We keep seeing people at the clinic who have lost the index and middle fingers of the left hand just short of the middle joint. I'd like us to make our own body-powered prosthesis for those two fingers, built to measure, about 60 a year. It's for light daily work: a cup, a pen, a pinch against the thumb. As a stump bends, the artificial part has to curl with it, 90° at the middle joint and 54° at the end joint, and it has to open again when the stump straightens. Each fingertip must stand 30 N.

Take this hand as the pattern. Knuckles 25 mm apart, stumps 17 mm thick and up to 50 mm long from the knuckle, swinging about 110° from fully lifted to a fist. The back of the hand is curved to about 55 mm radius, and the wrist measures 180 to 200 mm round through the day. Fingertips shouldn't end more than 125 mm ahead of the knuckles, or they look and feel wrong. Each finger should spread outward by at least 10°. Keep the whole thing under 150 g, since people wear it all day, in sweat and some rain. They must be able to put it on and take it off with the right hand alone.

I'm aiming at 700 dollars each for parts and bench time. We have the usual orthopaedic workshop: sewing bench, ovens, lathe, small mill, plaster and laminating room, desktop printers. Within a day's drive there are suppliers for castings, moulding, sheet metal, powder printing, machining, springs, plating and rubber. Screws and other bought hardware should be standard metric, so that we can service it here with ordinary keys.

The designer's answer:

## What a stump gives and a fingertip asks

Only the stump drives each finger, so there are no cables, hoses or electrics. The worst load is 30 N on the pad with the finger straight, when the levers are longest. The stump must also turn through 110° without being dragged or pinched, beside a neighbour only 25 mm away.

| Choice | Taken | Alternative | Why it loses |
|---|---|---|---|
| Knuckle pivot | Above the hand | In line with the wearer's knuckle | Two 17 mm stumps at 25 mm leave 8 mm between them, and flesh fills that at the knuckle |
| Hold on the stump | Sliding, rocking ring | Ring fixed to the finger | It would rub along the stump by 22 mm in each stroke |
| Curling the joints | Crossed links | Cord and return spring | A cord on the same arm carries the same pull, cannot push, and needs a spring that the stump must overcome |
| Plate | Powder print, cuff included | Injection moulding | A 6,000 dollar tool adds 100 dollars to each of a year's 60, and fits one hand shape |

## A knuckle that is not on the knuckle

The knuckle pin lies 14.5 mm above and 7 mm behind the wearer's own. The ring stays 31 mm from the wearer's knuckle, so it moves along the finger from 28.9 to 51.2 mm from the pin. The slots allow 28 to 54 mm. The finger frame bends 80° while the stump turns 110°.

The frame is two outer struts of 1.5 mm hard stainless, 11.6 mm apart. They arch up to the slots and curve down to the middle joint, 76 mm from the knuckle pin. This leaves the centre plane free for a control strut.

## Curling two joints with links

The control strut runs from the finger's base to a 7.5 mm crank under the middle joint. Its ends lie on opposite sides of the line between the main pivots, so bending the knuckle curls the middle joint by 90°. A coupler from the struts' noses to a 6.8 mm lug then curls the end joint by 55.6°. The links push as well as pull, so straightening the stump opens the finger.

Forces at 30 N, finger straight:

- Coupler: 405 N·mm about the end joint / 5.1 mm = 80 N.
- Control strut: (998 from the tip + 428 from the coupler) N·mm / 6.1 mm = 233 N.
- Stump on ring: (3,255 from the tip + 1,146 from the control strut) N·mm / 28.9 mm = 152 N.

The last figure is the price of a short lever: 28.9 mm at the ring, 108.5 mm at the tip. A 40 N push gives only 40 × 30 / 152 = 8 N at the tip with the finger straight. It improves as the finger bends and the ring moves outward.

The pin under the control strut works hardest: 116.5 N × 3.85 mm / 2.52 mm³ = 178 MPa, against 400 for bright drawn 304. Annealed bar would leave little margin. The control strut bows away from its line of pull, and I estimate 330 MPa in it against about 1,100 for hard-rolled sheet.

## Passing the push through a sliding ring

The ring has a 19 mm bore, 2 mm over the stump. A 2 mm silicone liner lies flush in its lower part; a thicker one can take up the slack. The ring's flanks are 1.5 mm thick, so it is 22 mm wide there and two parallel fingers have 3 mm between them.

A round slider bearing directly on a slot edge would touch along a line. I put an acetal shoe round each slider instead. Its flat sole sees 76 N / (4.5 × 1.5 mm) = 11 MPa. A collar on the slider laps the slot's edges, so a sideways push cannot spread the struts and release the shoe.

## Hanging a finger on printed nylon

Each finger swings on an aluminium base with a flat eye and a 17.3 mm tail, housed in a pocket of the plate. The tail takes the grip's tipping moment, about 2.5 N·m by estimate. It meets the pocket's sides at 15° of spread.

Printed faces are too uneven to set a bearing gap. A steel sleeve, 0.08 mm longer between its faces than the eye is thick, is clamped on a hard washer, so tightening the M4 screw cannot lock the eye. A polyester shim, chosen at assembly, sets the one gap that depends on the print.

The plate's shell is 2.1 to 3.8 mm thick, but 1.2 mm under the two hollow rails that stiffen it. It continues into the wrist cuff, which saves a joint but restrains the wrist somewhat. Both straps double back through a bar onto hook and loop, for closing with one hand.

## Materials and processes at 60 a year

| Pieces | Material | Process, and what it asks |
|---|---|---|
| Plate, rings, cores, covers, fingertips | PA12 | Powder printing; holes to empty the plate's closed rails |
| Struts, middle links, couplers | Stainless spring steel 301, 1.5 mm | Laser-cut flat; pivot holes reamed |
| Swivel washers | Stainless spring steel 301, 0.4 mm | Laser-cut, tumbled |
| Bases, tip carriers | Aluminium 6061-T6 | Milled, anodised; holes reamed over for the coating |
| Ring sliders | Aluminium 6061-T6 | Turned, hard anodised |
| Sleeves, peened pins, rivets | Stainless steel 304 | Turned; pin journals chromed, ends bare for peening |
| Ring shoes | Acetal | Cut from sheet, bore reamed |
| Pads, ring liners | Silicone | Two-plate moulds |
| Plate and cuff liners | Closed-cell foam | Cut, curved warm |
| Straps, tapes | Nylon webbing and tape | Cut hot, sewn |
| Shims | PET, PTFE | Cut from film |

Both fingers use the same pieces, which halves the drawings and moulds. Bought parts are M4, M2.5 and M2 screws, heat-set inserts for the first two, ISO 8734 dowels, and ISO 3547 PTFE-lined bushes for the control strut and the coupler's lug.

## Closing the finger, and opening it again

1. Press the bushes into the links. Bond the tail shim and the dowels, with control strut and coupler already in their forks.
2. Rivet each outer strut to its middle link, with a PTFE shim between.
3. Peen four pins into the right side. Add base and tip carrier, close with the left side, check free travel, and peen.
4. Fit the core, the cover with its pad, the fingertip and its pad, then ring, shoes and sliders.
5. Set inserts and washers in the plate. Slide the finger in, drop in the sleeve and tighten its screw. Add liners and straps.

Ring, shoes and cover come off with hexagon keys, and so does the fingertip once its pad is pulled out. New main pivots mean drilling out peened pins at the bench. Ordinary keys won't do it, so the clinic must first agree; if not, the pivots must be screwed, which adds width and could work loose.

## Check against the brief

| Target | Verdict |
|---|---|
| Curl of 90° and 54° | Met: 90° and 55.6° |
| Stump swing of about 110° | Met: 27.6° up to 82.4° down |
| 30 N at each fingertip | To be tested. The steel has margin; the plate is estimated at 20 MPa, about the most from which PA12 springs back; unless a full stress calculation finds room, the rails' 1.2 mm skins must grow |
| Stump 17 × 50 mm | To be tested. I estimate at most 1 mm to spare at the pads in a full fist |
| Tips within 125 mm of the knuckles | Met: 109 mm straight, about 111 at most |
| 10° outward spread | Met: 15°. Inward, a finger goes only as far as its neighbour gives way |
| Wrist of 180 to 200 mm | To be tested; estimated range 169 to 204 mm |
| Under 150 g | To be weighed. Estimates run from 115 to 132 g |
| On and off with one hand | To be tested |
| Sweat and rain | To be tested. Austenitic stainless, anodised aluminium and plastics suit it; some pivots need oil; the 420 dowels may rust, and would then give way to chromed 304 |
| Standard metric hardware | Not yet met: metric threads, and hexagon keys of 1.3, 1.5 and 2.5 mm; the smallest comes only in fine key sets, so it is no ordinary key. Before release the cover screws must grow from M2 to countersunk M2.5, which take the 1.5 mm key; the room for their heads in the cover's walls has to be checked |
| 700 dollars | Not costed. Printing, flat laser parts and shared pieces serve it. Quotes and bench hours must be added up before release |
| Cup, pen and pinch | Not shown: a straight finger gives 8 N for a 40 N push. What each task takes must be measured; if it is more, the ring must sit further out on the stump, in slots that reach further out too |
| Built to measure | Drawn for the pattern hand: swivels 25 mm apart, underside 55 mm in radius at the crest. How it is redrawn for each wearer has to be settled |

The weak spots are the low grip force with a straight finger, the plate's lack of a sure margin, and the stiffened wrist. How much wrist movement wearers need is still to be asked of the clinic; if the cuff allows too little, it must be hinged to the plate.

design.py (build123d, millimetres) builds the pieces and their assembly, and ends with product, the parts list, where each made piece names the folder of its shop programs. Part 1 of 2:

FILE: design.py
"""Body-powered partial hand prosthesis for the index and middle fingers of a left hand."""

import cmath
import functools
import math

from build123d import *


DECK_HEIGHT, HAND_ROLL, HAND_PITCH = 49.5, 6, 5
SPREAD_POSE = (-4, 1.5)  # index, middle; from the middle of the swivel. Both fingers share their pieces and bend in parallel planes
KNUCKLE_POSE = (20, 18.4)  # from the straight finger
WEARER_KNUCKLE, RING_REACH = complex(19, -23), 31  # the centre that a stump turns about, from its swivel screw, and how far from there it wears its ring

# ---- Plate: a curved shell with two raised rails; z = 0 is the seat of the swivel screws
WALL, BACK_R, SHELL_DROP, SHELL_YAW, SHELL_PITCH = 2.5, 55, 10.5, 7, 5.4
HAND_ARCH = (16, 45, 160)  # degrees for which a section keeps BACK_R, then its radius toward the thumb and toward the little finger
WRIST_ARCH = (22, 17, 17)
CUFF_X, CUFF_Y, CUFF_Z, CUFF_TILT = 19.5, 92, 8, 10
CUFF_WIDE, CUFF_WALL, CUFF_STEP, CUFF_LAP, CUFF_TOP_R, CUFF_WRAP, CUFF_EDGE_R = 32, 2, 1.6, 2, 49, 62, 0.8
WAIST_WALL, WRIST_WALL, CUFF_JOINT = 2.2, 3.8, (0.6, 2.1)  # the shell is thin beside the rails, thick where they end, and laps under the cuff
SHELL_ROWS = [  # y, crest x, crest z, tilt, reach toward the thumb, reach toward the little finger, lift, wall, arch
    (-14, 0, 0, 0, 23, 23, 0, WALL, *HAND_ARCH),
    (-2, 0, 0, 0, 23, 25, 0, WALL, *HAND_ARCH),
    (7, 0, 0, 0, 25, 29, 0, WALL, *HAND_ARCH),
    (31, 0, 0, 0, 25, 29, 0, WALL, *HAND_ARCH),
    (38, 0, 0, 0, 19, 25, 0, WALL, *HAND_ARCH),
    (46, 0, 0, 0, 17.5, 23.5, 0, WAIST_WALL, *HAND_ARCH),
    (58, 0, 0, 0, 16.5, 24, 0, WAIST_WALL, *HAND_ARCH),
    (70, 0, 0, 0, 15, 28, 0, WALL, *HAND_ARCH),
    (81, 7, 2.5, 4, 22, 31, 0, WRIST_WALL, 19, 30, 40),
    (CUFF_Y, CUFF_X, CUFF_Z, CUFF_TILT, 36, 36, *CUFF_JOINT, *WRIST_ARCH),
]
RIDGE_X, RAIL_CORNER_R, RAIL_EDGE_R = 2, 3, 1
INDEX_RAIL = [(-22.5, -14), (5, -14), (5, 82), (-22.5, 82)], 1.6, -4  # outline, height at the ridge, slope; as wide all along as the front needs for the pocket's wall
MIDDLE_RAIL = [(RIDGE_X, -14), (23.5, -14), (23.5, 14), (14, 80), (RIDGE_X, 84)], 2.8, 9
SWIVEL_PITCH, FRONT_SKEW, FRONT_REACH, FRONT_RAKE, FRONT_HALF, FRONT_CORNER_R, FRONT_EDGE_R, SPREAD = 25, -9, 6.7, 5, 21.5, 4, 1, 15  # the pitch leaves 3 between the rings of parallel fingers
FRONT_SWEEPS = 16, 26  # how far the front edge falls back toward the thumb and toward the little finger
POCKET_ROOM, POCKET_MOUTH, POCKET_FLARE, POCKET_ROOT_R, POCKET_RAMP = 0.5, 14, 1.6, (1.2, 0.5), (6.5, 12)  # the print stays clear of the base all round, and touches only the tail's shim
RAIL_SKIN, HOLLOW_R = 1.2, 1.2  # the rails are closed boxes
VENT_D, VENTS = 4.5, [(0.4, 6), (-4, 25.5), (-4, 64)]  # the powder is blown out through these; they lie near the axis of bending, and the liner seals them
INDEX_HOLLOW = [(-21.3, 13), (-18.5, 13), (-17.5, 22), (-1.2, 20.5), (-3.5, -0.5), (3.5, -1.5), (6.9, 19), (6.9, 23), (2, 23), (2, 60), (7, 60), (7, 72), (-21.3, 72)]
MIDDLE_HOLLOW = [(3.2, 19), (21.7, 17), (13.8, 72), (3.2, 72)]
RAIL_RIB, RIB_X, RIB_FROM, RIB_TO = 1.2, (-9.5, 11), 28, (60, 42)
BAR_WIDE, BAR_T, BAR_SINK, SLOT_WIDE, SLOT_SPARE = 6.5, 3.8, 0.3, 3, 2  # a slot passes the webbing with its tape
FRAME_SIDE, FRAME_ROOT, FRAME_CORNER_R, FRAME_EDGE_R = 4, 3.2, 4, 1.2  # the raised frame round each slot bears a hard pull on its strap
PALM_Y, WING_BARS, CUFF_BAR = 19.5, (-26, 29.5), 2  # the bars: so far from the crest, and so far past the cuff's corner
LINER_T, LINER_CORNER_R, CUFF_LINER_WIDE, CUFF_LINER_WRAP = 2, 3, 26, 48
LINER_PLAN = [(-21, -1.5), (19, -13), (22, 69), (-14, 69)]  # covers the inserts and laps the front edge

# ---- Straps
WEB_T, PALM_WIDE, WRIST_WIDE, TAPE_T, TAPE_INSET, TAPE_FROM, SEWN_RUN = 1, 20, 25, 1, 0.5, 6, 12
PALM_RUN, PALM_HOOK_TO, PALM_LOOP_TO, WRIST_RUN = 18.5, -20, -86, 16  # straight runs, and the angles at which the tapes end; the loop tapes are longer, to set the straps
PALM_TAB = -55, 5.5  # the webbing runs 12 past its hooks, to this angle and so far on: a tab to pull by
WRIST_LOOP_TO = -135  # the loop tape runs on under the wrist, so that the strap can be drawn in by 35
PALM_EDGE_R, PALM_WEB_R, PALM_DEPTH, PALM_HEEL, WRIST_SIDE_R, WRIST_R = 9, 12, 43, (24, -12, 24), 8, 20  # the runs under the hand
TAIL_LONG, TAIL_BEND_R, TAIL_DROOP, TAIL_END_R = 32, 4, 8, 11

# ---- Linkage, finger straight: x toward the tip, y away from the palm, z toward the thumb
# The knuckle pin lies low and behind the wearer's knuckle, so that a stump 50 long and 17 thick stays clear of the finger from straight to fist
KNUCKLE_X, KNUCKLE_Y, STRUT_RISE, KNUCKLE_RANGE = 12, -8.5, 14, 80
STRUT_LONG, MIDDLE_LONG, MIDDLE_DROOP, TIP_LONG = 76, 20, 1, 23
CONTROL_ARM, CONTROL_ANGLE = 8.4, 27.5  # from the knuckle pin
CRANK_ARM, CRANK_ANGLE = 7.5, -62  # on the middle link; well off dead centre in the open finger
NOSE_ARM, NOSE_ANGLE = 5.4, 52  # on the outer struts
LUG_ARM, LUG_ANGLE = 6.8, -80  # on the tip carrier

# ---- Links and pins
STRUT_T, STRUT_GAP, CONTROL_T, LINK_T, COUPLER_DEEP = 1.5, 11.6, 1.5, 1.5, 2.7
SLIDE_FROM, SLIDE_TO, SLOT_Y, SLOT_R = 28, 54, 10, 1.5  # the ring's travel in the outer struts: the stump's whole stroke, and some to spare at each end
SHOE_LONG, SHOE_HIGH, SHOE_T, SHOE_PLAY, SHOE_BORE, SLIDER_D, SLIDER_BORE = 7.5, 5.4, 1.5, 0.2, 3.6, 3.5, 2.55
SLIDER_COLLAR_D, SLIDER_COLLAR_T, SLIDER_EDGE = 7, 0.8, 0.2  # the collar laps both edges of the strut's slot
STRUT_BELLY = [(15.3, 8.4, -5.5), (25.7, 8.8, 3.6), (61, -2.8, -8)]  # the lower edge: arch, rail and second arc, as centres and radii
STRUT_BACK = [(73.8, 5.9, -2), (56.5, 7, 7.5), (33.5, 18.5, -4), (17.5, 8, 12)]  # the upper edge: second arc, notch and arch
CONTROL_BELLY = [(22, 0, -11), (37, 16, 10), (59, -5, -11)]  # deepest where it lies furthest from the line of its pull
CONTROL_BACK = [(59.5, 0.5, 13), (37.5, 16, -3), (22, 3, 15)]
COUPLER_BOW = (9, -7.5, -10.2)
EYE_R, BOSS_R, JOINT_EYE_R, LINK_EYE_R, SMALL_EYE_R, HUB_R, LUG_R, BLEND_R, NECK_R = 3.4, 3.4, 3.4, 3.2, 2.7, 2.8, 2.4, 2.6, 2
MAIN_PIN, NOSE_PIN, SHORT_PIN = (4, 3.2), (3.5, 2.7), (3, 2.2)  # the holes for journal and spigot; the main size is the knuckle's and the middle joint's
RUN_PLAY, SPIGOT_PLAY, PEEN_DEEP, LEAD_IN = 0.05, 0.04, 0.5, 0.3
RIVET_HEAD_D, RIVET_HEAD_HIGH = 5.6, 0.6
CONTROL_PIN, LUG_PIN, STOP_PIN = (3, 8), (2, 6), (3, 14)  # dowel pins ISO 8734
BOND_ROOM, COAT_ROOM = 0.07, 0.03  # reamed over: for anodising and retaining compound round a dowel, and for anodising alone
BUSH_WALL, BUSH_LONG, BUSH_LEAD, BUSH_EYE = 0.75, 3, 0.5, 1.15  # wrapped bushes ISO 3547 in H7 eyes, and the steel round them
BUSH_GRIP, BUSH_PLAY = 0.02, 0.03  # a bush is so much larger than its eye, and is sized so much over its pin once pressed in
STOP_ARM, STOP_ANGLE = 5.8, 85  # the struts' shoulders cradle the stop pin when the finger is straight
SHIM_T, SHIM_D, SHIM_PLAY, SIDE_PLAY, FORK_PLAY = 0.3, 6.6, 0.2, 0.15, 0.3
LINK_HORN, LINK_HEEL = (6.2, 4, 1.2), (-6, 0.9, 0.9)  # they meet the nose pin when the finger is straight and in the fist
LINK_BOTTOM, COVER_SCREW_X = -7.2, 10.3  # the middle pad lies ahead of the crank and level with it, which leaves the stump's end its room
LINK_WAISTS = (-1.6, -6.7, -2.6), (6.9, LINK_BOTTOM - 1, -1)  # behind the crank and ahead of it
LINK_WINDOW = [(4.9, -2.4, 1.2), (6.8, -3.9, 1.2), (10.3, -4.5, -2.2), (13.6, -2.2, 1), (16, -0.6, 1.2), (15.6, 0.8, 1.2), (7.2, 1.6, 1.2)]  # lightens the link
TONGUE_T, TONGUE_FLAT, TONGUE_EYE_R, TONGUE_TAIL, TONGUE_TAIL_R, TAIL_T, TAIL_NOSE_R = 4.8, 5.9, 5.6, 15, 2.3, 2.6, 1  # the tail takes the grip's moment into the plate
TAIL_RAMP, TONGUE_NECK, TONGUE_NECK_X, TONGUE_NECK_R = (5, 11), 8.8, 5.9, 3.2
FORK_WIDE, FORK_ROOT, FORK_FLOOR, FORK_ANGLE = 8.3, 4.2, 4.5, 30  # the base's lug for the control strut
WASHER_T, WASHER_BORE, WASHER_WIDE, WASHER_WINDOW = 0.4, 4.2, 10.8, (7.6, 6.5, 7)  # the long washer under eye and tail; its window: place, length and width
TAIL_SHIM_T, TAIL_SHIM_INSET, TAIL_PLAY = 0.4, 0.3, 0.1
SLEEVE_D, SLEEVE_BORE, COLLAR_D, COLLAR_T, SWIVEL_PLAY = 6, 4.1, 9, 1.2, 0.08  # the sleeve's barrel is so much longer than the eye is thick
TANG_TOP, TANG_BOTTOM, TANG_ROOT, TANG_END, TANG_FORK, TIP_SCREW_X = 2.6, -1.2, 6.5, 13, 4.4, 10

# ---- Screws, all set with medium threadlocker: thread, length, head's diameter and height, key
M2, M2_5, M2_CSK_D, M4 = 2, 2.5, 4.5, 4
SWIVEL_SCREW = M4, 10, 7.6, 2.2, 2.5  # ISO 7380
SWIVEL_INSERT = M4, 5, 4  # heat-set insert: thread, hole, length
COVER_SCREW_SIZE = M2, 5, M2_CSK_D, 0, 1.3  # ISO 10642
TIP_SCREW = M2, 5, 3.8, 2, 1.5  # ISO 4762
RING_SCREW, RING_INSERT = (M2_5, 6, 4.7, 1.4, 1.5), (M2_5, 3.5, 4)  # ISO 7380; heat-set insert: thread, hole, length

# ---- Printed pieces and pads
PRINT_PLAY = 0.15  # a side
RING_BORE, RING_FLANK, RING_KEEL, RING_DROP = 19, 1.5, 2.3, 19  # its wall is thin at the flanks, where the rings pass each other
RING_SHOULDER = 3.2, 4.2  # the centres of its shoulders, which carry the flanks' pull to the saddle
RING_FRONT, RING_WIDE, RING_RAKE, RING_EDGE_R, RING_MOUTH_R = 4.5, 11.2, 3, 0.5, 0.7  # wider below, where the stump presses
SADDLE_R, SADDLE_FOOT, SADDLE_PLAY = 3.8, 9, 0.6
RING_ROCK = -21.5, 28  # until the hoop meets the struts
RING_LINER_T, RING_LEDGE, RING_LIP, RING_LIP_DEEP = 2, 4.5, 1, 1.5  # the liner's horns spring in under two ledges, and its lips cover the hoop's edges
CORE_TOP, CORE_REAR, CORE_FOOT, CORE_END, ROOF_FROM, ROOF_T = 5.4, 5.4, 13, 17.3, 10.3, 0.9  # the roof's rear edge clears the coupler's bow
CORE_WINDOW = 10.8, 0.4, 2.5  # lightens the core
COVER_WALL, COVER_FLOOR, COVER_TOP, COVER_FRONT = 1.8, 1.7, 2.8, 14.6
COVER_REAR, COVER_CORNER_R, COVER_EDGE_R = [(7, COVER_TOP), (5.6, -2.5), (1.2, -6)], 1.5, 1.2  # the rear edge clears the struts
TIP_ROWS = [(-5, 7.3, 5.6, -8.5, 4), (0, 7.3, 5.6, -8.8, 4), (4.5, 7, 5.4, -9, 3.2), (9, 7.2, 5.1, -9, 2.6), (13, 7.1, 4.7, -8.7, 2.3)]  # x, half width, top, bottom, fullness
EAR_R, HOOD_BACK, HOOD_R, TIP_SCREW_SEAT = 4.5, 2.6, 4, -2.6  # the hood stops the end joint, on the core
TIP_HOLLOW = 0.5, 5, 2.8  # lightens the tip beyond the tang: its middle, length and height
PAD_Y, PAD_SLOPE, PAD_FROM, PAD_T, PAD_SIZE, PAD_X, PAD_CORNER_R, PAD_EDGE_R = -6.8, 9, 5.5, 1.6, (6.4, 12), 10.2, 1.5, 0.8
KEY_NECK, KEY_HEAD, KEYHOLE_D = 0.8, 0.9, 2.4  # each pad has a foot that is sunk in its seat, barbed all round
MIDDLE_FOOT, TIP_FOOT, TIP_FOOT_X = (3, 9, 1, 0.6), (12.6, 8.4, 3, 0.8), 13.3  # length, width, corner, barb
GROOVE_WIDE, GROOVE_DEEP, GROOVE_PITCH, TIP_GROOVE_X, TIP_GROOVE_FLOOR = 0.8, 0.5, 2.5, 15, 3.2
TOUCH, TIP_NEWTONS = complex(15, -8.4), 30  # where the tip pad grips, and how hard

# ---- Sizes that follow from these
BASE_WIDE = SADDLE_WIDE = STRUT_GAP - 2 * SIDE_PLAY
MIDDLE_WIDE = STRUT_GAP - 2 * (SHIM_T + SIDE_PLAY)
LINK_GAP = MIDDLE_WIDE - 2 * LINK_T
CARRIER_WIDE = LINK_GAP - 2 * SIDE_PLAY
COVER_HALF = MIDDLE_WIDE / 2 + PRINT_PLAY + COVER_WALL
FORK_GAP = BUSH_LONG + FORK_PLAY
CONTROL_EYE_R, COUPLER_EYE_R = (d / 2 + BUSH_WALL + BUSH_EYE for d in (CONTROL_PIN[0], LUG_PIN[0]))
SLOT_FROM, SLOT_TO, SLOT_HIGH, SLIDER_LONG = SLIDE_FROM - SHOE_LONG / 2, SLIDE_TO + SHOE_LONG / 2, SHOE_HIGH + SHOE_PLAY, STRUT_T + 2 * SIDE_PLAY
SLIDER_TOP = SLIDER_LONG + SLIDER_COLLAR_T
SLEEVE_LONG = COLLAR_T + TONGUE_T + SWIVEL_PLAY
TONGUE_TOP = -COLLAR_T - SWIVEL_PLAY / 2
TONGUE_BOTTOM, TONGUE_END = TONGUE_TOP - TONGUE_T, TONGUE_TAIL + TONGUE_TAIL_R
TAIL_TOP, POCKET_FLOOR, POCKET_BACK = TONGUE_BOTTOM + TAIL_T, -SLEEVE_LONG - WASHER_T, TONGUE_END + POCKET_ROOM
POCKET_HALF = TONGUE_TAIL * math.sin(math.radians(SPREAD)) + TONGUE_TAIL_R  # the tail meets the pocket's sides at full spread
FOLD_R, BAR_OUT = (BAR_T + WEB_T) / 2, BAR_T / 2 - BAR_SINK


def polar(radius, degrees):
    return cmath.rect(radius, math.radians(degrees))


def heading(point):
    return math.degrees(cmath.phase(point))


def xy(point):
    return point.real, point.imag


def turned_about(point, degrees):
    return Pos(*xy(point)) * Rot(0, 0, degrees)


# Pivots: on the struts from the knuckle pin, on the middle link from the middle joint, on the carrier from the end joint
KNUCKLE = complex(KNUCKLE_X, KNUCKLE_Y)
CONTROL_PIVOT = polar(CONTROL_ARM, CONTROL_ANGLE)
CRANK = polar(CRANK_ARM, CRANK_ANGLE)
CONTROL_END = STRUT_LONG + CRANK * polar(1, -MIDDLE_DROOP)
NOSE = polar(NOSE_ARM, NOSE_ANGLE)
COUPLER_START = NOSE * polar(1, MIDDLE_DROOP)
LUG = polar(LUG_ARM, LUG_ANGLE)
COUPLER_END = MIDDLE_LONG + LUG
COVER_SCREW = complex(COVER_SCREW_X, LINK_BOTTOM + SMALL_EYE_R)


def tangent(a, b):
    """The straight from one station to the next. A station is x, y and a radius: + turns left round it, - right, 0 is a point."""
    start, end = complex(*a[:2]), complex(*b[:2])
    way = (end - start) / abs(end - start) * cmath.rect(1, -math.asin((b[2] - a[2]) / abs(end - start)))
    return start - 1j * way * a[2], end - 1j * way * b[2], way


def course(stations, closed=False):
    """A path round stations: for each straight its start, end and direction, and the radius and angle of the turn after it."""
    ends = stations[1:] + stations[:1] if closed else stations[1:]
    runs = [tangent(a, b) for a, b in zip(stations, ends)]
    legs = []
    for run, following, (_, _, radius) in zip(runs, runs[1:] + runs[:1], ends):
        turn = math.copysign(heading(following[2] / run[2]) * math.copysign(1, radius) % 360, radius) if radius else 0
        legs.append((*run, radius, turn))
    return legs


def trace_course(legs, aside=0.0):
    """The edges of a path, or of a parallel so far to its left."""
    edges = []
    for start, end, way, radius, turn in legs:
        shift, centre = 1j * way * aside, end + 1j * way * radius
        edges.append(Edge.make_line(xy(start + shift), xy(end + shift)))
        if turn:
            edges.append(Edge.make_three_point_arc(*[xy(centre + (end + shift - centre) * polar(1, turn * part)) for part in (0, 0.5, 1)]))
    return edges


def outline(stations):
    """The face inside a closed path."""
    face = Face(Wire(trace_course(course(stations, closed=True))))
    return face if face.normal_at().Z > 0 else -face


def band(stations, thickness):
    """A strip of even thickness along an open path."""
    legs = course(stations)
    left, right = trace_course(legs, thickness / 2), trace_course(legs, -thickness / 2)
    face = Face(Wire([*left, Edge.make_line(left[-1] @ 1, right[-1] @ 1), *right, Edge.make_line(left[0] @ 0, right[0] @ 0)]))
    return face if face.normal_at().Z > 0 else -face


def corners(sketch):
    """The sharp corners of a sketch's outline."""
    edges = sketch.faces()[0].outer_wire().order_edges()
    kinks = [a @ 1 for a, b in zip(edges, [*edges[1:], edges[0]]) if (a % 1).dot(b % 0) < 0.999]
    return [v for v in sketch.vertices() if any((Vector(v) - k).length < 1e-4 for k in kinks)]


def meet(a, to_a, b, to_b):
    """The pin that lies so far from a and from b, on the palm's side."""
    span = abs(b - a)
    along = (to_a**2 - to_b**2 + span**2) / (2 * span)
    return a + (b - a) / span * complex(along, -math.sqrt(to_a**2 - along**2))


def linkage(knuckle):
    """For a bend of the knuckle: the bends of the middle and end joints, and the turns of control strut and coupler."""
    pivot = CONTROL_PIVOT * polar(1, knuckle)
    end = meet(pivot, abs(CONTROL_END - CONTROL_PIVOT), STRUT_LONG, CRANK_ARM)
    middle = heading((CONTROL_END - STRUT_LONG) / (end - STRUT_LONG))
    start = COUPLER_START * polar(1, middle)
    lug = meet(start, abs(COUPLER_END - COUPLER_START), MIDDLE_LONG, LUG_ARM)
    return middle, heading(LUG / (lug - MIDDLE_LONG)), heading((end - pivot) / (CONTROL_END - CONTROL_PIVOT)), heading((lug - start) / (COUPLER_END - COUPLER_START))


def ring_place(knuckle):
    """For a bend of the knuckle: where along the slot, and how far tilted, the stump carries its ring. The ring keeps its place on the stump."""
    centre, arm = (WEARER_KNUCKLE - KNUCKLE) * polar(1, knuckle - STRUT_RISE), complex(RING_REACH, RING_DROP)
    slider = complex(centre.real + math.sqrt(abs(arm) ** 2 - (SLOT_Y - centre.imag) ** 2), SLOT_Y)
    return slider.real, heading((slider - centre) / arm)


MIDDLE_RANGE, TIP_RANGE = linkage(KNUCKLE_RANGE)[:2]
STOP, SWUNG_LUG = polar(STOP_ARM, STOP_ANGLE), LUG * polar(1, -TIP_RANGE)
BASE_CONTROL, BASE_STOP = (KNUCKLE + p * polar(1, STRUT_RISE) for p in (CONTROL_PIVOT, STOP))

SIDES = [Location(), Rot(180, 0, 0)]  # toward the thumb, toward the little finger
SHELL = Pos(0, 0, -SHELL_DROP) * Rot(0, 0, SHELL_YAW) * Rot(SHELL_PITCH, 0, 0)
ACROSS = Rot(90, 0, 0)  # a section of the hand: x toward the little finger, y up, z toward the fingers
PALM = SHELL * Pos(0, PALM_Y, 0) * ACROSS
CUFF = SHELL * Pos(CUFF_X, CUFF_Y, CUFF_Z) * Rot(CUFF_TILT, 0, 0) * Pos(0, CUFF_WIDE / 2 - CUFF_LAP, 0) * ACROSS
FRONT = Rot(0, 0, FRONT_SKEW)
SWIVELS = [FRONT * Pos(side * SWIVEL_PITCH / 2, 0, 0) for side in (-1, 1)]


def on_arch(reach, arch, out):
    """A point of a section and the way outward along it: so far from the crest, and so far out from the underside."""
    crown, corner_r = math.radians(arch[0]) * BACK_R, arch[1 if reach < 0 else 2]
    first = math.degrees(min(abs(reach), crown) / BACK_R)
    angle = first + math.degrees(max(abs(reach) - crown, 0) / corner_r)
    point = -1j * BACK_R + polar(BACK_R - corner_r, 90 - first) + polar(corner_r + out, 90 - angle)
    way = polar(1, -angle)
    return (point, way) if reach >= 0 else (-point.conjugate(), -way.conjugate())


# Strap bars: the middle of the edge that the strap folds round, and the way that the strap pulls
CUFF_REACH = math.radians(WRIST_ARCH[0]) * BACK_R + math.radians(CUFF_WRAP - WRIST_ARCH[0]) * WRIST_ARCH[1]
PALM_BARS = [on_arch(reach, HAND_ARCH, BAR_OUT) for reach in WING_BARS]
WRIST_BARS = [(p + way * CUFF_BAR, way) for p, way in (on_arch(side * CUFF_REACH, WRIST_ARCH, CUFF_STEP + BAR_OUT) for side in (-1, 1))]


def on_bar(bar, along, out, radius=0):
    """A station so far along the strap's pull, and so far out from the hand."""
    point, way = bar
    return (*xy(point + way * complex(along, out * math.copysign(1, way.real))), radius)


def cuff_line(out, wrap, straight):
    """The path across the wrist, so far out from the shell's underside."""
    crown, corner_r, _ = WRIST_ARCH
    corner = -1j * BACK_R + polar(BACK_R - corner_r, 90 - crown)
    end = corner + polar(corner_r + out, 90 - wrap) + polar(straight, -wrap)
    return [(-end.real, end.imag, 0), (-corner.real, corner.imag, -corner_r - out), (0, -CUFF_TOP_R, -CUFF_TOP_R - out), (*xy(corner), -corner_r - out), (*xy(end), 0)]


def eased(rows, y):
    """The row at y, on curves that pass through the given rows and never overshoot them."""
    rates = [[(v - u) / (b[0] - a[0]) for u, v in zip(a, b)] for a, b in zip(rows, rows[1:])]
    slopes = [rates[0], *([2 * p * q / (p + q) if p * q > 0 else 0 for p, q in zip(a, b)] for a, b in zip(rates, rates[1:])), rates[-1]]
    k = max(i for i in range(len(rows) - 1) if rows[i][0] <= y)
    h = rows[k + 1][0] - rows[k][0]
    t = (y - rows[k][0]) / h
    return [(1 + 2 * t) * (1 - t) ** 2 * a + t * (1 - t) ** 2 * h * p + t * t * (3 - 2 * t) * b + t * t * (t - 1) * h * q for a, b, p, q in zip(rows[k], rows[k + 1], slopes[k], slopes[k + 1])]


def shell_section(y, x, z, tilt, left, right, lift, wall, *arch):
    """One section of the shell, with round edges."""
    reaches = [-left + (left + right) * k / 10 for k in range(11)]
    inner, outer = ([xy(on_arch(s, arch, out)[0]) for s in reaches] for out in (lift, lift + wall))
    noses = [xy(p + way * wall / 2) for p, way in (on_arch(s, arch, lift + wall / 2) for s in (-left, right))]
    edges = [Edge.make_spline([Vector(p) for p in outer], parameters=list(range(11))), Edge.make_three_point_arc(outer[-1], noses[1], inner[-1]),
             Edge.make_spline([Vector(p) for p in inner[::-1]], parameters=list(range(11))), Edge.make_three_point_arc(inner[0], noses[0], outer[0])]
    return SHELL * Pos(x, y, z) * Rot(tilt, 0, 0) * ACROSS * Wire(edges)


def hand_section(y, x, z, tilt, left, right, lift, wall, *arch):
    """The room under one section of the shell, up to the skin of the rails' floor."""
    top = [Vector(xy(on_arch(reach, arch, lift + RAIL_SKIN)[0])) for reach in range(-35, 36, 5)]
    foot = [top[-1], Vector(top[-1].X, -BACK_R), Vector(top[0].X, -BACK_R), top[0]]
    edges = [Edge.make_spline(top, parameters=list(range(len(top)))), *[Edge.make_line(a, b) for a, b in zip(foot, foot[1:])]]
    return SHELL * Pos(x, y, z) * Rot(tilt, 0, 0) * ACROSS * Wire(edges)


@functools.cache
def lofted(section):
    return Solid.make_loft([section(*eased(SHELL_ROWS, y)) for y in range(SHELL_ROWS[0][0], SHELL_ROWS[-1][0] + 1, 2)])


def bar_plane(section, bar):
    """On the middle of a strap's slot: x along the strap's pull, y along the bar."""
    return section * turned_about(bar[0], heading(bar[1])) * Pos(-FRAME_EDGE_R - SLOT_WIDE / 2, 0) * ACROSS


def strap_slot(wide, out=0):
    with BuildSketch() as slot:
        SlotOverall(wide + SLOT_SPARE + 2 * out, SLOT_WIDE + 2 * out, rotation=90)
    return slot.sketch


def make_strap_frame(wide):
    """A bar, and the frame that carries it. The slot has round ends and round edges."""
    with BuildPart() as frame:
        with BuildSketch():
            with Locations(((BAR_WIDE - FRAME_ROOT) / 2, 0)):
                RectangleRounded(FRAME_ROOT + SLOT_WIDE + BAR_WIDE, wide + SLOT_SPARE + 2 * FRAME_SIDE, FRAME_CORNER_R)
            add(strap_slot(wide), mode=Mode.SUBTRACT)
        extrude(amount=BAR_T / 2, both=True)
        fillet([edge for face in frame.faces().filter_by(Plane.XY) for edge in face.edges()], FRAME_EDGE_R)
    return frame.part


def rail_top(height, slope):
    return Plane(Pos(RIDGE_X, 0, height) * Rot(0, slope, 0))


def make_rail(plan_points, height, slope):
    """A raised rail that runs back from a finger's swivel; its foot lies within the shell."""
    with BuildPart() as rail:
        with BuildSketch(Plane.XY.offset(-2 * SHELL_DROP)) as plan:
            Polygon(*plan_points, align=None)
            fillet(plan.vertices().filter_by(lambda v: v.Y > 0), RAIL_CORNER_R)
        extrude(amount=3 * SHELL_DROP)
        split(bisect_by=rail_top(height, slope), keep=Keep.BOTTOM)
        fillet(rail.faces().sort_by(Axis.Z)[-1].edges().filter_by(lambda e: e.center().Y > 0), RAIL_EDGE_R)
        add(lofted(hand_section), mode=Mode.SUBTRACT)
    return rail.part


def make_cuff():
    with BuildPart() as cuff:
        add(make_strip(cuff_line(CUFF_STEP + CUFF_WALL / 2, CUFF_WRAP, CUFF_BAR), CUFF_WALL, CUFF_WIDE))
        fillet([edge for face in cuff.faces().filter_by(Plane.XY) for edge in face.edges() if abs(edge.length - CUFF_WALL) > 0.01], CUFF_EDGE_R)
    return CUFF * cuff.part


def make_hollow():
    """The room within the rails, with a rib under each roof."""
    with BuildPart() as hollow:
        for (_, height, slope), plan_points in ((INDEX_RAIL, INDEX_HOLLOW), (MIDDLE_RAIL, MIDDLE_HOLLOW)):
            with BuildSketch(Plane.XY.offset(-2 * SHELL_DROP)) as plan:
                Polygon(*plan_points, align=None)
                fillet(plan.vertices(), HOLLOW_R)
                for x, end in zip(RIB_X, RIB_TO):
                    SlotCenterPoint((x, (RIB_FROM + end) / 2), (x, end), RAIL_RIB, mode=Mode.SUBTRACT)
            add(split(extrude(amount=3 * SHELL_DROP, dir=(0, 0, 1), mode=Mode.PRIVATE), rail_top(height - RAIL_SKIN, slope), Keep.BOTTOM, mode=Mode.PRIVATE))
        add(lofted(hand_section), mode=Mode.SUBTRACT)
        with Locations(*[(x, y, -2 * RAIL_SKIN) for x, y in VENTS]):
            Cylinder(VENT_D / 2, SHELL_DROP, align=(Align.CENTER, Align.CENTER, Align.MAX))
    return hollow.part


def make_pocket():
    """The room for a swivel base, about its screw: one flat floor for washer and tail, and a roof that thickens as the tail thins."""
    eye_half, eye_roof, tail_roof = POCKET_MOUTH / 2, TONGUE_TOP + POCKET_ROOM, TAIL_TOP + TAIL_SHIM_T + TAIL_PLAY
    rows = [  # y, half width, floor, roof, corner
        (-WASHER_WIDE / 2 - POCKET_FLARE, eye_half + 2 * LEAD_IN, POCKET_FLOOR - POCKET_FLARE, eye_roof + LEAD_IN, POCKET_ROOT_R[0]),
        *[(y, eye_half, POCKET_FLOOR, eye_roof, POCKET_ROOT_R[0]) for y in (-WASHER_WIDE / 2, POCKET_RAMP[0])],
        *[(y, POCKET_HALF, POCKET_FLOOR, tail_roof, POCKET_ROOT_R[1]) for y in (POCKET_RAMP[1], POCKET_BACK)],
    ]
    with BuildPart() as pocket:
        for y, half, floor, roof, corner in rows:
            with BuildSketch(Plane.XZ.offset(-y)):
                with Locations((0, floor)):
                    RectangleRounded(2 * half, roof - floor, corner, align=(Align.CENTER, Align.MIN))
        loft(ruled=True)
        fillet(pocket.faces().sort_by(Axis.Y)[-1].edges(), POCKET_ROOT_R[1] - 0.05)
        with Locations((0, 0, TONGUE_TOP)):  # for the sleeve's collar, and for the insert
            Cylinder(COLLAR_D / 2 + LEAD_IN, SHELL_DROP, align=(Align.CENTER, Align.CENTER, Align.MIN))
            Cylinder(SWIVEL_INSERT[1] / 2, 2 * SHELL_DROP, align=(Align.CENTER, Align.CENTER, Align.MAX))
    return pocket.part


def make_plate():
    frames = [(bar_plane(section, bar), wide) for section, bars, wide in ((PALM, PALM_BARS, PALM_WIDE), (CUFF, WRIST_BARS, WRIST_WIDE)) for bar in bars]
    with BuildPart() as plate:
        add(lofted(shell_section))
        with BuildSketch(Plane(FRONT * Pos(0, -FRONT_REACH, 0) * Rot(FRONT_RAKE, 0, 0))) as front:
            Polygon((-FRONT_HALF, 0), (FRONT_HALF, 0), (2 * FRONT_HALF, FRONT_SWEEPS[1]), (2 * FRONT_HALF, -FRONT_HALF), (-2 * FRONT_HALF, -FRONT_HALF), (-2 * FRONT_HALF, FRONT_SWEEPS[0]), align=None)
            fillet(front.vertices().filter_by(lambda v: abs(v.Y) < 0.01), FRONT_CORNER_R)
        extrude(amount=3 * SHELL_DROP, both=True, mode=Mode.SUBTRACT)
        underside = plate.faces().sort_by(SortBy.AREA)[-2:].sort_by(Axis.Z)[0]
        fillet(underside.edges().filter_by(lambda e: e.center().Y < 0), FRONT_EDGE_R)  # over the knuckles
        add([make_rail(*INDEX_RAIL), make_rail(*MIDDLE_RAIL), make_cuff()])
        extrude(front.sketch, amount=3 * SHELL_DROP, both=True, mode=Mode.SUBTRACT)
        add([make_hollow(), *[swivel * make_pocket() for swivel in SWIVELS]], mode=Mode.SUBTRACT)
        for place, wide in frames:
            extrude(place * strap_slot(wide, FRAME_EDGE_R + LEAD_IN), amount=BAR_T, both=True, mode=Mode.SUBTRACT)
            add(place * make_strap_frame(wide))
    return plate.part


def make_strip(stations, thickness, wide):
    with BuildPart() as strip:
        with BuildSketch():
            add(band(stations, thickness))
        extrude(amount=wide / 2, both=True)
    return strip.part


CUFF_LINER_LINE = cuff_line(CUFF_STEP - LINER_T / 2, CUFF_LINER_WRAP, 2)


def make_plate_liner():
    with BuildPart() as liner:
        with BuildSketch() as plan:
            Polygon(*LINER_PLAN, align=None)
            fillet(plan.vertices(), LINER_CORNER_R)
        extrude(amount=-SHELL_DROP)
        with Locations((0, 0, -BACK_R)):
            Cylinder(BACK_R, 2 * CUFF_Y, rotation=(90, 0, 0), mode=Mode.INTERSECT)
        thicken(liner.faces().sort_by(SortBy.AREA)[-1], amount=-LINER_T, mode=Mode.REPLACE)
    return liner.part


def make_cuff_liner():
    return make_strip(CUFF_LINER_LINE, LINER_T, CUFF_LINER_WIDE)


# Each strap is folded round the bar on the thumb's side and sewn down; its other end doubles back onto hook and loop
LAP, OVER_BAR = WEB_T + 0.1, (BAR_WIDE - 2 * FRAME_EDGE_R, FOLD_R - 4, -4)
LOOP_OUT, FLAP_OUT = (WEB_T + TAPE_T) / 2, 2 * FOLD_R  # from the run that lies on the hand
HOOK_OUT = FLAP_OUT - LOOP_OUT
WEB_TURN = on_bar(PALM_BARS[0], BAR_WIDE, -FOLD_R - PALM_WEB_R)[:2]
PALM_EDGE = on_bar(PALM_BARS[1], PALM_RUN, -FOLD_R - PALM_EDGE_R)[:2]


def round_to(centre, radius, angle, straight=1):
    """The last two stations of a path that goes clockwise round a centre to an angle, and then straight on."""
    return (*centre, -radius), (*xy(complex(*centre) + polar(radius, angle) + polar(straight, angle - 90)), 0)


PALM_LINE = [
    (WEB_TURN[0] - PALM_WEB_R - LAP, WEB_TURN[1] - SEWN_RUN, 0),
    (*WEB_TURN, -PALM_WEB_R - LAP),
    on_bar(PALM_BARS[0], *OVER_BAR),
    on_bar(PALM_BARS[0], 0, 0, -FOLD_R),
    (*WEB_TURN, PALM_WEB_R),
    (WEB_TURN[0], PALM_WEB_R - PALM_DEPTH, PALM_WEB_R),
    PALM_HEEL,
    (*PALM_EDGE, PALM_EDGE_R),
    on_bar(PALM_BARS[1], 0, 0, -FOLD_R),
    *round_to(PALM_EDGE, PALM_EDGE_R + FLAP_OUT, *PALM_TAB),
]
PALM_HOOK_LINE = [on_bar(PALM_BARS[1], TAPE_FROM, HOOK_OUT - FOLD_R), *round_to(PALM_EDGE, PALM_EDGE_R + HOOK_OUT, PALM_HOOK_TO)]
PALM_LOOP_LINE = [on_bar(PALM_BARS[1], TAPE_FROM, LOOP_OUT - FOLD_R), (*PALM_EDGE, -PALM_EDGE_R - LOOP_OUT), *round_to(PALM_HEEL[:2], PALM_HEEL[2] + LOOP_OUT, PALM_LOOP_TO)]
SIDE_X, SIDE_Y = on_bar(WRIST_BARS[1], TAPE_FROM, -FOLD_R - WRIST_SIDE_R)[:2]
WRIST_X, WRIST_Y = SIDE_X + WRIST_SIDE_R, SIDE_Y - WRIST_RUN  # where the strap turns under the wrist
TAIL_TURN = complex(WRIST_X + FLAP_OUT + TAIL_BEND_R, WRIST_Y)
TAIL_END = TAIL_TURN + complex(TAIL_LONG, -TAIL_BEND_R) * polar(1, -TAIL_DROOP)
HOOK_BEND_R = TAIL_BEND_R + FLAP_OUT - HOOK_OUT
WRIST_LINE = [
    (*xy(complex(WRIST_R - WRIST_X, WRIST_Y) + polar(WRIST_R + LAP, 180 + math.degrees(SEWN_RUN / WRIST_R)) + polar(1, 270 + math.degrees(SEWN_RUN / WRIST_R))), 0),
    (WRIST_R - WRIST_X, WRIST_Y, -WRIST_R - LAP),
    (-WRIST_X - LAP - 6, WRIST_Y + 7, 6),
    on_bar(WRIST_BARS[0], *OVER_BAR),
    on_bar(WRIST_BARS[0], 0, 0, -FOLD_R),
    (-SIDE_X, SIDE_Y, WRIST_SIDE_R),
    (WRIST_R - WRIST_X, WRIST_Y, WRIST_R),
    (WRIST_X - WRIST_R, WRIST_Y, WRIST_R),
    (SIDE_X, SIDE_Y, WRIST_SIDE_R),
    on_bar(WRIST_BARS[1], 0, 0, -FOLD_R),
    (SIDE_X, SIDE_Y, -WRIST_SIDE_R - FLAP_OUT),
    (*xy(TAIL_TURN), TAIL_BEND_R),
    (*xy(TAIL_END), 0),
]
WRIST_HOOK_LINE = [(WRIST_X + HOOK_OUT, SIDE_Y, 0), (*xy(TAIL_TURN), HOOK_BEND_R), (*xy(TAIL_TURN + complex(TAIL_LONG - TAIL_END_R, -HOOK_BEND_R) * polar(1, -TAIL_DROOP)), 0)]
WRIST_LOOP_LINE = [(WRIST_X + LOOP_OUT, SIDE_Y, 0), (WRIST_X - WRIST_R, WRIST_Y, -WRIST_R - LOOP_OUT), *round_to((WRIST_R - WRIST_X, WRIST_Y), WRIST_R + LOOP_OUT, WRIST_LOOP_TO)]
PALM_TAPE_WIDE, WRIST_TAPE_WIDE = PALM_WIDE - 2 * TAPE_INSET, WRIST_WIDE - 2 * TAPE_INSET


def make_palm_strap():
    return make_strip(PALM_LINE, WEB_T, PALM_WIDE)


def make_wrist_strap():
    with BuildPart() as strap:
        add(make_strip(WRIST_LINE, WEB_T, WRIST_WIDE))
        fillet(strap.edges().filter_by(lambda e: abs(e.length - WEB_T) < 0.01 and e.center().X > TAIL_END.real - 1), TAIL_END_R)
    return strap.part


def make_palm_hook():
    return make_strip(PALM_HOOK_LINE, TAPE_T, PALM_TAPE_WIDE)


def make_palm_loop():
    return make_strip(PALM_LOOP_LINE, TAPE_T, PALM_TAPE_WIDE)


def make_wrist_hook():
    return make_strip(WRIST_HOOK_LINE, TAPE_T, WRIST_TAPE_WIDE)


def make_wrist_loop():
    return make_strip(WRIST_LOOP_LINE, TAPE_T, WRIST_TAPE_WIDE)


BASE_LINE = [
    (TAIL_NOSE_R - TONGUE_END, TONGUE_BOTTOM + TAIL_NOSE_R, TAIL_NOSE_R),
    (TONGUE_FLAT, TONGUE_BOTTOM - BLEND_R, -BLEND_R),
    (*xy(KNUCKLE), BOSS_R),
    (*xy(BASE_CONTROL), HUB_R),
    (*xy(BASE_STOP), SMALL_EYE_R),
    (TONGUE_FLAT + 1.5, TONGUE_TOP + BLEND_R, -BLEND_R),
    (-TAIL_RAMP[0], TONGUE_TOP - BLEND_R, BLEND_R),
    (-TAIL_RAMP[1], TAIL_TOP + BLEND_R, -BLEND_R),
    (TAIL_NOSE_R - TONGUE_END, TAIL_TOP - TAIL_NOSE_R, TAIL_NOSE_R),
]
TONGUE_SIDE = [(0, 0, TONGUE_EYE_R), (TONGUE_NECK_X, -TONGUE_NECK / 2 - TONGUE_NECK_R, -TONGUE_NECK_R), (TONGUE_NECK_X + TONGUE_NECK_R, -BASE_WIDE, 0)]
TONGUE_PLAN = [*[(x, -y, r) for x, y, r in TONGUE_SIDE[::-1]], (-TONGUE_TAIL, 0, TONGUE_TAIL_R), *TONGUE_SIDE]  # neck, eye and tail from above
BASE_HOLES = [(KNUCKLE, MAIN_PIN[0] + COAT_ROOM), (BASE_CONTROL, CONTROL_PIN[0] + BOND_ROOM), (BASE_STOP, STOP_PIN[0] + BOND_ROOM)]
BASE_LUG, BASE_FORK = (KNUCKLE + polar(reach, FORK_ANGLE) for reach in (FORK_ROOT, FORK_FLOOR))


def make_block(stations, wide, holes):
    """A side profile with its pin holes, each with a lead-in at both ends."""
    with BuildPart() as block:
        with BuildSketch():
            add(outline(stations))
            for point, d in holes:
                with Locations(xy(point)):
                    Circle(d / 2, mode=Mode.SUBTRACT)
        extrude(amount=wide / 2, both=True)
        chamfer([e for face in block.faces().filter_by(Plane.XY) for wire in face.inner_wires() for e in wire.edges()], LEAD_IN)
    return block.part


def make_swivel_base():
    with BuildPart() as base:
        add(make_block(BASE_LINE, BASE_WIDE, BASE_HOLES[::2]))
        with BuildSketch(Plane.XZ):
            add(outline([*TONGUE_PLAN, (KNUCKLE_X + 2 * CONTROL_ARM, -BASE_WIDE, 0), (KNUCKLE_X + 2 * CONTROL_ARM, BASE_WIDE, 0)]))
        extrude(amount=2 * SHELL_DROP, both=True, mode=Mode.INTERSECT)
        for side in (1, -1):  # the lug, narrowed to its dowel
            with Locations(turned_about(BASE_LUG, FORK_ANGLE) * Pos(0, 0, side * (FORK_WIDE + BASE_WIDE) / 2)):
                Box(2 * CONTROL_ARM, 4 * CONTROL_ARM, BASE_WIDE, align=(Align.MIN, Align.CENTER, Align.CENTER), mode=Mode.SUBTRACT)
        with Locations(*[Pos(*xy(BASE_CONTROL)) * side * Pos(0, 0, FORK_WIDE / 2) for side in SIDES]):
            CounterSinkHole(BASE_HOLES[1][1] / 2, BASE_HOLES[1][1] / 2 + LEAD_IN, counter_sink_angle=90)
        with Locations(turned_about(BASE_FORK, FORK_ANGLE)):  # the control strut's slot
            Box(2 * CONTROL_ARM, 4 * CONTROL_ARM, FORK_GAP, align=(Align.MIN, Align.CENTER, Align.CENTER), mode=Mode.SUBTRACT)
        with Locations(Pos(0, TONGUE_TOP) * Rot(-90, 0, 0), Pos(0, TONGUE_BOTTOM) * ACROSS):
            CounterSinkHole((SLEEVE_D + COAT_ROOM) / 2, (SLEEVE_D + COAT_ROOM) / 2 + LEAD_IN, counter_sink_angle=90)
    return base.part


SLEEVE_R = (SLEEVE_D - RUN_PLAY) / 2
SLEEVE_SECTION = [(0, -SLEEVE_LONG), (SLEEVE_R - LEAD_IN, -SLEEVE_LONG), (SLEEVE_R, LEAD_IN - SLEEVE_LONG), (SLEEVE_R, -COLLAR_T), (COLLAR_D / 2, -COLLAR_T), (COLLAR_D / 2, 0), (0, 0)]


def make_swivel_sleeve():
    """The swivel's journal. Its screw clamps it on the washer and the insert, so the eye's play lies between metal faces, whatever the print's sizes."""
    with BuildPart() as sleeve:
        add(make_turned(SLEEVE_SECTION))
        Hole(SLEEVE_BORE / 2)
    return sleeve.part


def make_ring_shim(bore, outside, thickness):
    with BuildPart() as shim:
        with BuildSketch():
            Circle(outside / 2)
            Circle(bore / 2, mode=Mode.SUBTRACT)
        extrude(amount=thickness)
    return shim.part


def make_shim():
    return make_ring_shim(MAIN_PIN[0] + SHIM_PLAY, SHIM_D, SHIM_T)


def make_swivel_washer():
    """Lines the pocket's floor, and ends just short of its back. Eye and tail swing on it."""
    half, corner = WASHER_WIDE / 2, TAIL_NOSE_R
    with BuildPart() as washer:
        with BuildSketch():
            add(outline([(0, 0, half), *[(side * (half - corner), TONGUE_END - corner, corner) for side in (1, -1)]]))
            Circle(WASHER_BORE / 2, mode=Mode.SUBTRACT)
            with Locations((0, WASHER_WINDOW[0])):
                RectangleRounded(WASHER_WINDOW[2], WASHER_WINDOW[1], NECK_R, mode=Mode.SUBTRACT)
        extrude(amount=WASHER_T)
    return washer.part


def make_tail_shim():
    """Bonded on the tail, where the grip lifts it against the pocket's roof. It serves this one gap, and is chosen from 0.1 to 0.7 thick to leave TAIL_PLAY there as printed, with its glue line."""
    radius = TONGUE_TAIL_R - TAIL_SHIM_INSET
    with BuildPart() as shim:
        with BuildSketch():
            add(outline([(TAIL_NOSE_R - TONGUE_END + radius, 0, radius), (-TAIL_RAMP[1] - 1, -radius, 1), (-TAIL_RAMP[1] - 1, radius, 1)]))
        extrude(amount=TAIL_SHIM_T)
    return shim.part


STRUT_LINE = [(0, 0, EYE_R), *STRUT_BELLY, (STRUT_LONG, 0, JOINT_EYE_R), (*xy(STRUT_LONG + NOSE), SMALL_EYE_R), *STRUT_BACK, (*xy(STOP), -STOP_PIN[0] / 2)]
CONTROL_LINE = [(*xy(CONTROL_PIVOT), CONTROL_EYE_R), *CONTROL_BELLY, (*xy(CONTROL_END), CONTROL_EYE_R), *CONTROL_BACK]
STRUT_SPIGOTS = [(0j, MAIN_PIN[1]), (STRUT_LONG + NOSE, NOSE_PIN[1])]


def strut_blank(spare=0):
    with BuildSketch() as blank:
        add(outline(STRUT_LINE))
        with Locations(((SLOT_FROM + SLOT_TO) / 2, SLOT_Y)):
            RectangleRounded(SLOT_TO - SLOT_FROM - spare, SLOT_HIGH - spare, SLOT_R, mode=Mode.SUBTRACT)
    return blank.sketch


def make_left_strut():
    with BuildPart() as strut:
        extrude(strut_blank(), amount=STRUT_T, dir=(0, 0, 1))
        for point, d in STRUT_SPIGOTS:
            with Locations((*xy(point), STRUT_T)):
                CounterSinkHole(d / 2, d / 2 + PEEN_DEEP, counter_sink_angle=90)
        with Locations((STRUT_LONG, 0, STRUT_T)):
            CounterSinkHole(MAIN_PIN[0] / 2, MAIN_PIN[0] / 2 + LEAD_IN, counter_sink_angle=90)
    return strut.part


def make_right_strut():
    with BuildPart() as strut:
        add(mirror(make_left_strut(), Plane.XY, mode=Mode.PRIVATE))
    return strut.part


def control_blank():
    with BuildSketch() as blank:
        add(outline(CONTROL_LINE))
    return blank.sketch


def coupler_blank():
    with BuildSketch() as blank:
        add(band([(*xy(COUPLER_START), 0), COUPLER_BOW, (*xy(COUPLER_END), 0)], COUPLER_DEEP))
        for point, radius in ((COUPLER_START, HUB_R), (COUPLER_END, COUPLER_EYE_R)):
            with Locations(xy(point)):
                Circle(radius)
        fillet(corners(blank), NECK_R)
    return blank.sketch

def make_bar(blank, thickness, holes):
    """Its eyes have their lead-ins on the little finger's side, from which the pins enter."""
    with BuildPart() as bar:
        extrude(blank, amount=thickness, dir=(0, 0, 1))
        for point, d in holes:
            with Locations(Pos(*xy(point)) * SIDES[1]):
                CounterSinkHole(d / 2, d / 2 + LEAD_IN, counter_sink_angle=90)
    return bar.part


CONTROL_HOLES = [(point, CONTROL_PIN[0] + 2 * BUSH_WALL) for point in (CONTROL_PIVOT, CONTROL_END)]
COUPLER_HOLES = [(COUPLER_START, NOSE_PIN[0]), (COUPLER_END, LUG_PIN[0] + 2 * BUSH_WALL)]


def make_control_strut():
    return make_bar(control_blank(), CONTROL_T, CONTROL_HOLES)


def make_coupler():
    return make_bar(coupler_blank(), LINK_T, COUPLER_HOLES)


LINK_LINE = [
    (*xy(CRANK), LUG_R),
    LINK_WAISTS[1],
    (*xy(COVER_SCREW), SMALL_EYE_R),
    (MIDDLE_LONG, 0, HUB_R),
    LINK_HORN,
    (*xy(COUPLER_START), -NOSE_PIN[0] / 2),
    (0, 0, LINK_EYE_R),
    (*xy(COUPLER_START * polar(1, MIDDLE_RANGE)), -NOSE_PIN[0] / 2),
    LINK_HEEL,
    LINK_WAISTS[0],
]


def link_blank():
    with BuildSketch() as blank:
        add(outline(LINK_LINE))
        add(outline(LINK_WINDOW), mode=Mode.SUBTRACT)
    return blank.sketch


def make_left_link():
    with BuildPart() as link:
        extrude(link_blank(), amount=LINK_T, dir=(0, 0, 1))
        with Locations((*xy(CRANK), LINK_T), (MIDDLE_LONG, 0, LINK_T)):
            CounterSinkHole(SHORT_PIN[1] / 2, SHORT_PIN[1] / 2 + PEEN_DEEP, counter_sink_angle=90)
        with Locations(SIDES[1]):
            CounterSinkHole(MAIN_PIN[1] / 2, MAIN_PIN[1] / 2 + PEEN_DEEP, counter_sink_angle=90)
        with Locations((*xy(COVER_SCREW), LINK_T)):
            Hole(M2 / 2)
    return link.part


def make_right_link():
    with BuildPart() as link:
        add(mirror(make_left_link(), Plane.XY, mode=Mode.PRIVATE))
    return link.part


CARRIER_LINE = [
    (0, 0, HUB_R),
    (*xy(LUG), LUG_R),
    (TANG_ROOT + 1, TANG_BOTTOM - BLEND_R, -BLEND_R),
    (TANG_END - 1, TANG_BOTTOM + 1, 1),
    (TANG_END - 1, TANG_TOP - 1, 1),
    (TANG_ROOT, TANG_TOP + 10, -10),
]
CARRIER_HOLES = [(0j, SHORT_PIN[0] + COAT_ROOM), (LUG, LUG_PIN[0] + BOND_ROOM)]


def make_tip_carrier():
    with BuildPart() as carrier:
        add(make_block(CARRIER_LINE, CARRIER_WIDE, CARRIER_HOLES))
        with Locations((TANG_FORK, 0, 0)):  # the coupler's slot
            Box(2 * LUG_ARM, 4 * LUG_ARM, FORK_GAP, align=(Align.MAX, Align.CENTER, Align.CENTER), mode=Mode.SUBTRACT)
        with Locations(Plane.XZ * Pos(TIP_SCREW_X, 0)):
            Hole(M2 / 2)
    return carrier.part


def spigot(pin, thickness, peened):
    """The half section of a pin's end from its shoulder outward, as peened flush or as turned."""
    r, head_r = (pin[1] - SPIGOT_PLAY) / 2, pin[1] / 2 + PEEN_DEEP
    deep = head_r - r
    if peened:
        return [(r, 0), (r, thickness - deep), (head_r, thickness), (0, thickness)]
    head = deep / 3 * (head_r**2 + head_r * r + r**2) / r**2
    end = round(thickness - deep + head + LEAD_IN**2 / r, 2)
    return [(r, 0), (r, end - LEAD_IN), (r - LEAD_IN, end), (0, end)]


def pin_section(pin, gap, thickness, peened=True):
    upper = [((pin[0] - RUN_PLAY) / 2, gap / 2), *[(r, gap / 2 + z) for r, z in spigot(pin, thickness, peened)]]
    return [*[(r, -z) for r, z in upper[::-1]], *upper]


def rivet_section(peened=True):
    shoulder, r = STRUT_T + SHIM_T + 2 * SIDE_PLAY, (MAIN_PIN[0] - RUN_PLAY) / 2
    head = [(0, -shoulder - RIVET_HEAD_HIGH), (RIVET_HEAD_D / 2 - 0.3, -shoulder - RIVET_HEAD_HIGH), (RIVET_HEAD_D / 2, 0.3 - shoulder - RIVET_HEAD_HIGH), (RIVET_HEAD_D / 2, -shoulder)]
    return [*head, (r, -shoulder), (r, 0), *spigot(MAIN_PIN, LINK_T, peened)]


def make_turned(section):
    with BuildPart() as turned:
        with BuildSketch(Plane.XZ):
            Polygon(*section, align=None)
        revolve(axis=Axis.Z)
    return turned.part


def make_long_pin():
    return make_turned(pin_section(MAIN_PIN, STRUT_GAP, STRUT_T))


def make_nose_pin():
    return make_turned(pin_section(NOSE_PIN, STRUT_GAP, STRUT_T))


def make_short_pin():
    return make_turned(pin_section(SHORT_PIN, LINK_GAP, LINK_T))


def make_joint_rivet():
    return make_turned(rivet_section())


def make_dowel(d, long):
    with BuildPart() as pin:
        Cylinder(d / 2, long)
        chamfer(pin.edges().filter_by(GeomType.CIRCLE), d / 12)
    return pin.part


def make_bush(bore):
    """Wrapped from bronze strip and lined with PTFE: it runs dry."""
    with BuildPart() as bush:
        Cylinder((bore + BUSH_GRIP) / 2 + BUSH_WALL, BUSH_LONG)
        chamfer(bush.edges().filter_by(GeomType.CIRCLE), BUSH_LEAD, BUSH_LEAD * math.tan(math.radians(20)), reference=bush.faces().filter_by(GeomType.CYLINDER)[0])
        Hole((bore + BUSH_PLAY) / 2)
    return bush.part


def make_ring_slider():
    """The journal on which the ring rocks in a shoe. Its barrel is longer than shoe and strut are thick, so its screw can't clamp them.
    Its collar holds the strut to the ring, which keeps the shoe in its slot when the finger is pushed sideways."""
    with BuildPart() as slider:
        Cylinder(SLIDER_D / 2, SLIDER_LONG, align=(Align.CENTER, Align.CENTER, Align.MIN))
        with Locations((0, 0, SLIDER_LONG)):
            Cylinder(SLIDER_COLLAR_D / 2, SLIDER_COLLAR_T, align=(Align.CENTER, Align.CENTER, Align.MIN))
        chamfer(slider.edges().group_by(Axis.Z)[-1], SLIDER_EDGE)
        Hole(SLIDER_BORE / 2)
    return slider.part


def shoe_blank():
    with BuildSketch() as blank:
        RectangleRounded(SHOE_LONG, SHOE_HIGH, SLOT_R)
    return blank.sketch


def make_ring_shoe():
    """Carries the stump's push into a strut's slot on a flat sole."""
    with BuildPart() as shoe:
        extrude(shoe_blank(), amount=SHOE_T)
        Hole(SHOE_BORE / 2)
    return shoe.part


HOOP = Plane((0, -RING_DROP, 0), x_dir=(0, 0, -1), z_dir=(1, 0, 0))  # across the stump, about the middle of the bore


def ring_side(out=0):
    """The hoop's width, or so much more at each face."""
    rake = RING_BORE * math.tan(math.radians(RING_RAKE))
    front, rear, top, bottom = RING_FRONT + out, RING_FRONT - RING_WIDE - out, RING_BORE - RING_DROP, -RING_BORE - RING_DROP
    with BuildPart() as side:
        with BuildSketch():
            Polygon((rear - rake, bottom), (front + rake, bottom), (front - rake, top), (rear + rake, top), align=None)
        extrude(amount=RING_BORE, both=True)
    return side.part


def crescent(inner_drop, outer_drop):
    """The room under the ledges between two circles of the bore's size, each so far below the bore."""
    with BuildPart() as room:
        with BuildSketch(HOOP):
            with Locations((0, -outer_drop)):
                Circle(RING_BORE / 2)
            with Locations((0, -inner_drop)):
                Circle(RING_BORE / 2, mode=Mode.SUBTRACT)
            with Locations((0, -RING_LEDGE)):
                Rectangle(2 * RING_BORE, RING_BORE, align=(Align.CENTER, Align.MIN), mode=Mode.SUBTRACT)
        extrude(amount=RING_BORE, both=True)
    return room.part


def make_stump_ring():
    """About the sliders' axis, on which it rocks."""
    bore = RING_BORE / 2
    with BuildPart() as ring:
        with BuildSketch(HOOP):
            shoulders = [(side * RING_SHOULDER[0], RING_SHOULDER[1], bore + RING_FLANK - RING_SHOULDER[0]) for side in (1, -1)]
            add(outline([(0, RING_FLANK - RING_KEEL - RING_LINER_T, bore + RING_FLANK), *shoulders]))
            Circle(bore, mode=Mode.SUBTRACT)
        extrude(amount=RING_BORE, both=True)
        add(ring_side(), mode=Mode.INTERSECT)
        ends = ring.faces().filter_by(lambda face: face.inner_wires())
        fillet([edge for face in ends for edge in face.outer_wire().edges()], RING_EDGE_R)
        ends = ring.faces().filter_by(lambda face: face.inner_wires())
        fillet([edge for face in ends for edge in face.inner_wires()[0].edges()], RING_MOUTH_R)
        add(crescent(-RING_LINER_T, RING_LINER_T), mode=Mode.SUBTRACT)
        foot, middle = bore - RING_DROP + RING_MOUTH_R, RING_FRONT - RING_WIDE / 2
        with BuildSketch(Plane.XY.offset(CONTROL_T / 2 + SADDLE_PLAY / 2)):  # a cheek on each side of the control strut
            add(outline([(0, 0, SADDLE_R), (middle - SADDLE_FOOT / 2, foot, 0), (middle + SADDLE_FOOT / 2, foot, 0)]))
            Circle(RING_INSERT[1] / 2, mode=Mode.SUBTRACT)
        mirror(extrude(amount=(SADDLE_WIDE - CONTROL_T - SADDLE_PLAY) / 2), Plane.XY)
        fillet([face.edges().filter_by(GeomType.LINE).sort_by(Axis.Y)[0] for face in ring.faces().filter_by(Plane.XY).filter_by(lambda f: abs(abs(f.center().Z) - SADDLE_WIDE / 2) < 0.01)], RING_MOUTH_R)
    return ring.part


def make_ring_liner():
    """Cushions the lower half of the ring, where the stump presses. It is made in several thicknesses, to size the ring."""
    with BuildPart() as liner:
        add(crescent(0, RING_LINER_T + RING_LIP_DEEP))
        add(ring_side(RING_LIP), mode=Mode.INTERSECT)
        fillet(liner.faces().filter_by(GeomType.CYLINDER).sort_by(Axis.Y)[-1].edges().filter_by(GeomType.LINE, reverse=True), RING_EDGE_R)
        add(liner_groove(), mode=Mode.SUBTRACT)
    return liner.part


def liner_groove():
    return crescent(RING_LINER_T, 2 * RING_LINER_T + RING_LIP_DEEP) & ring_side()
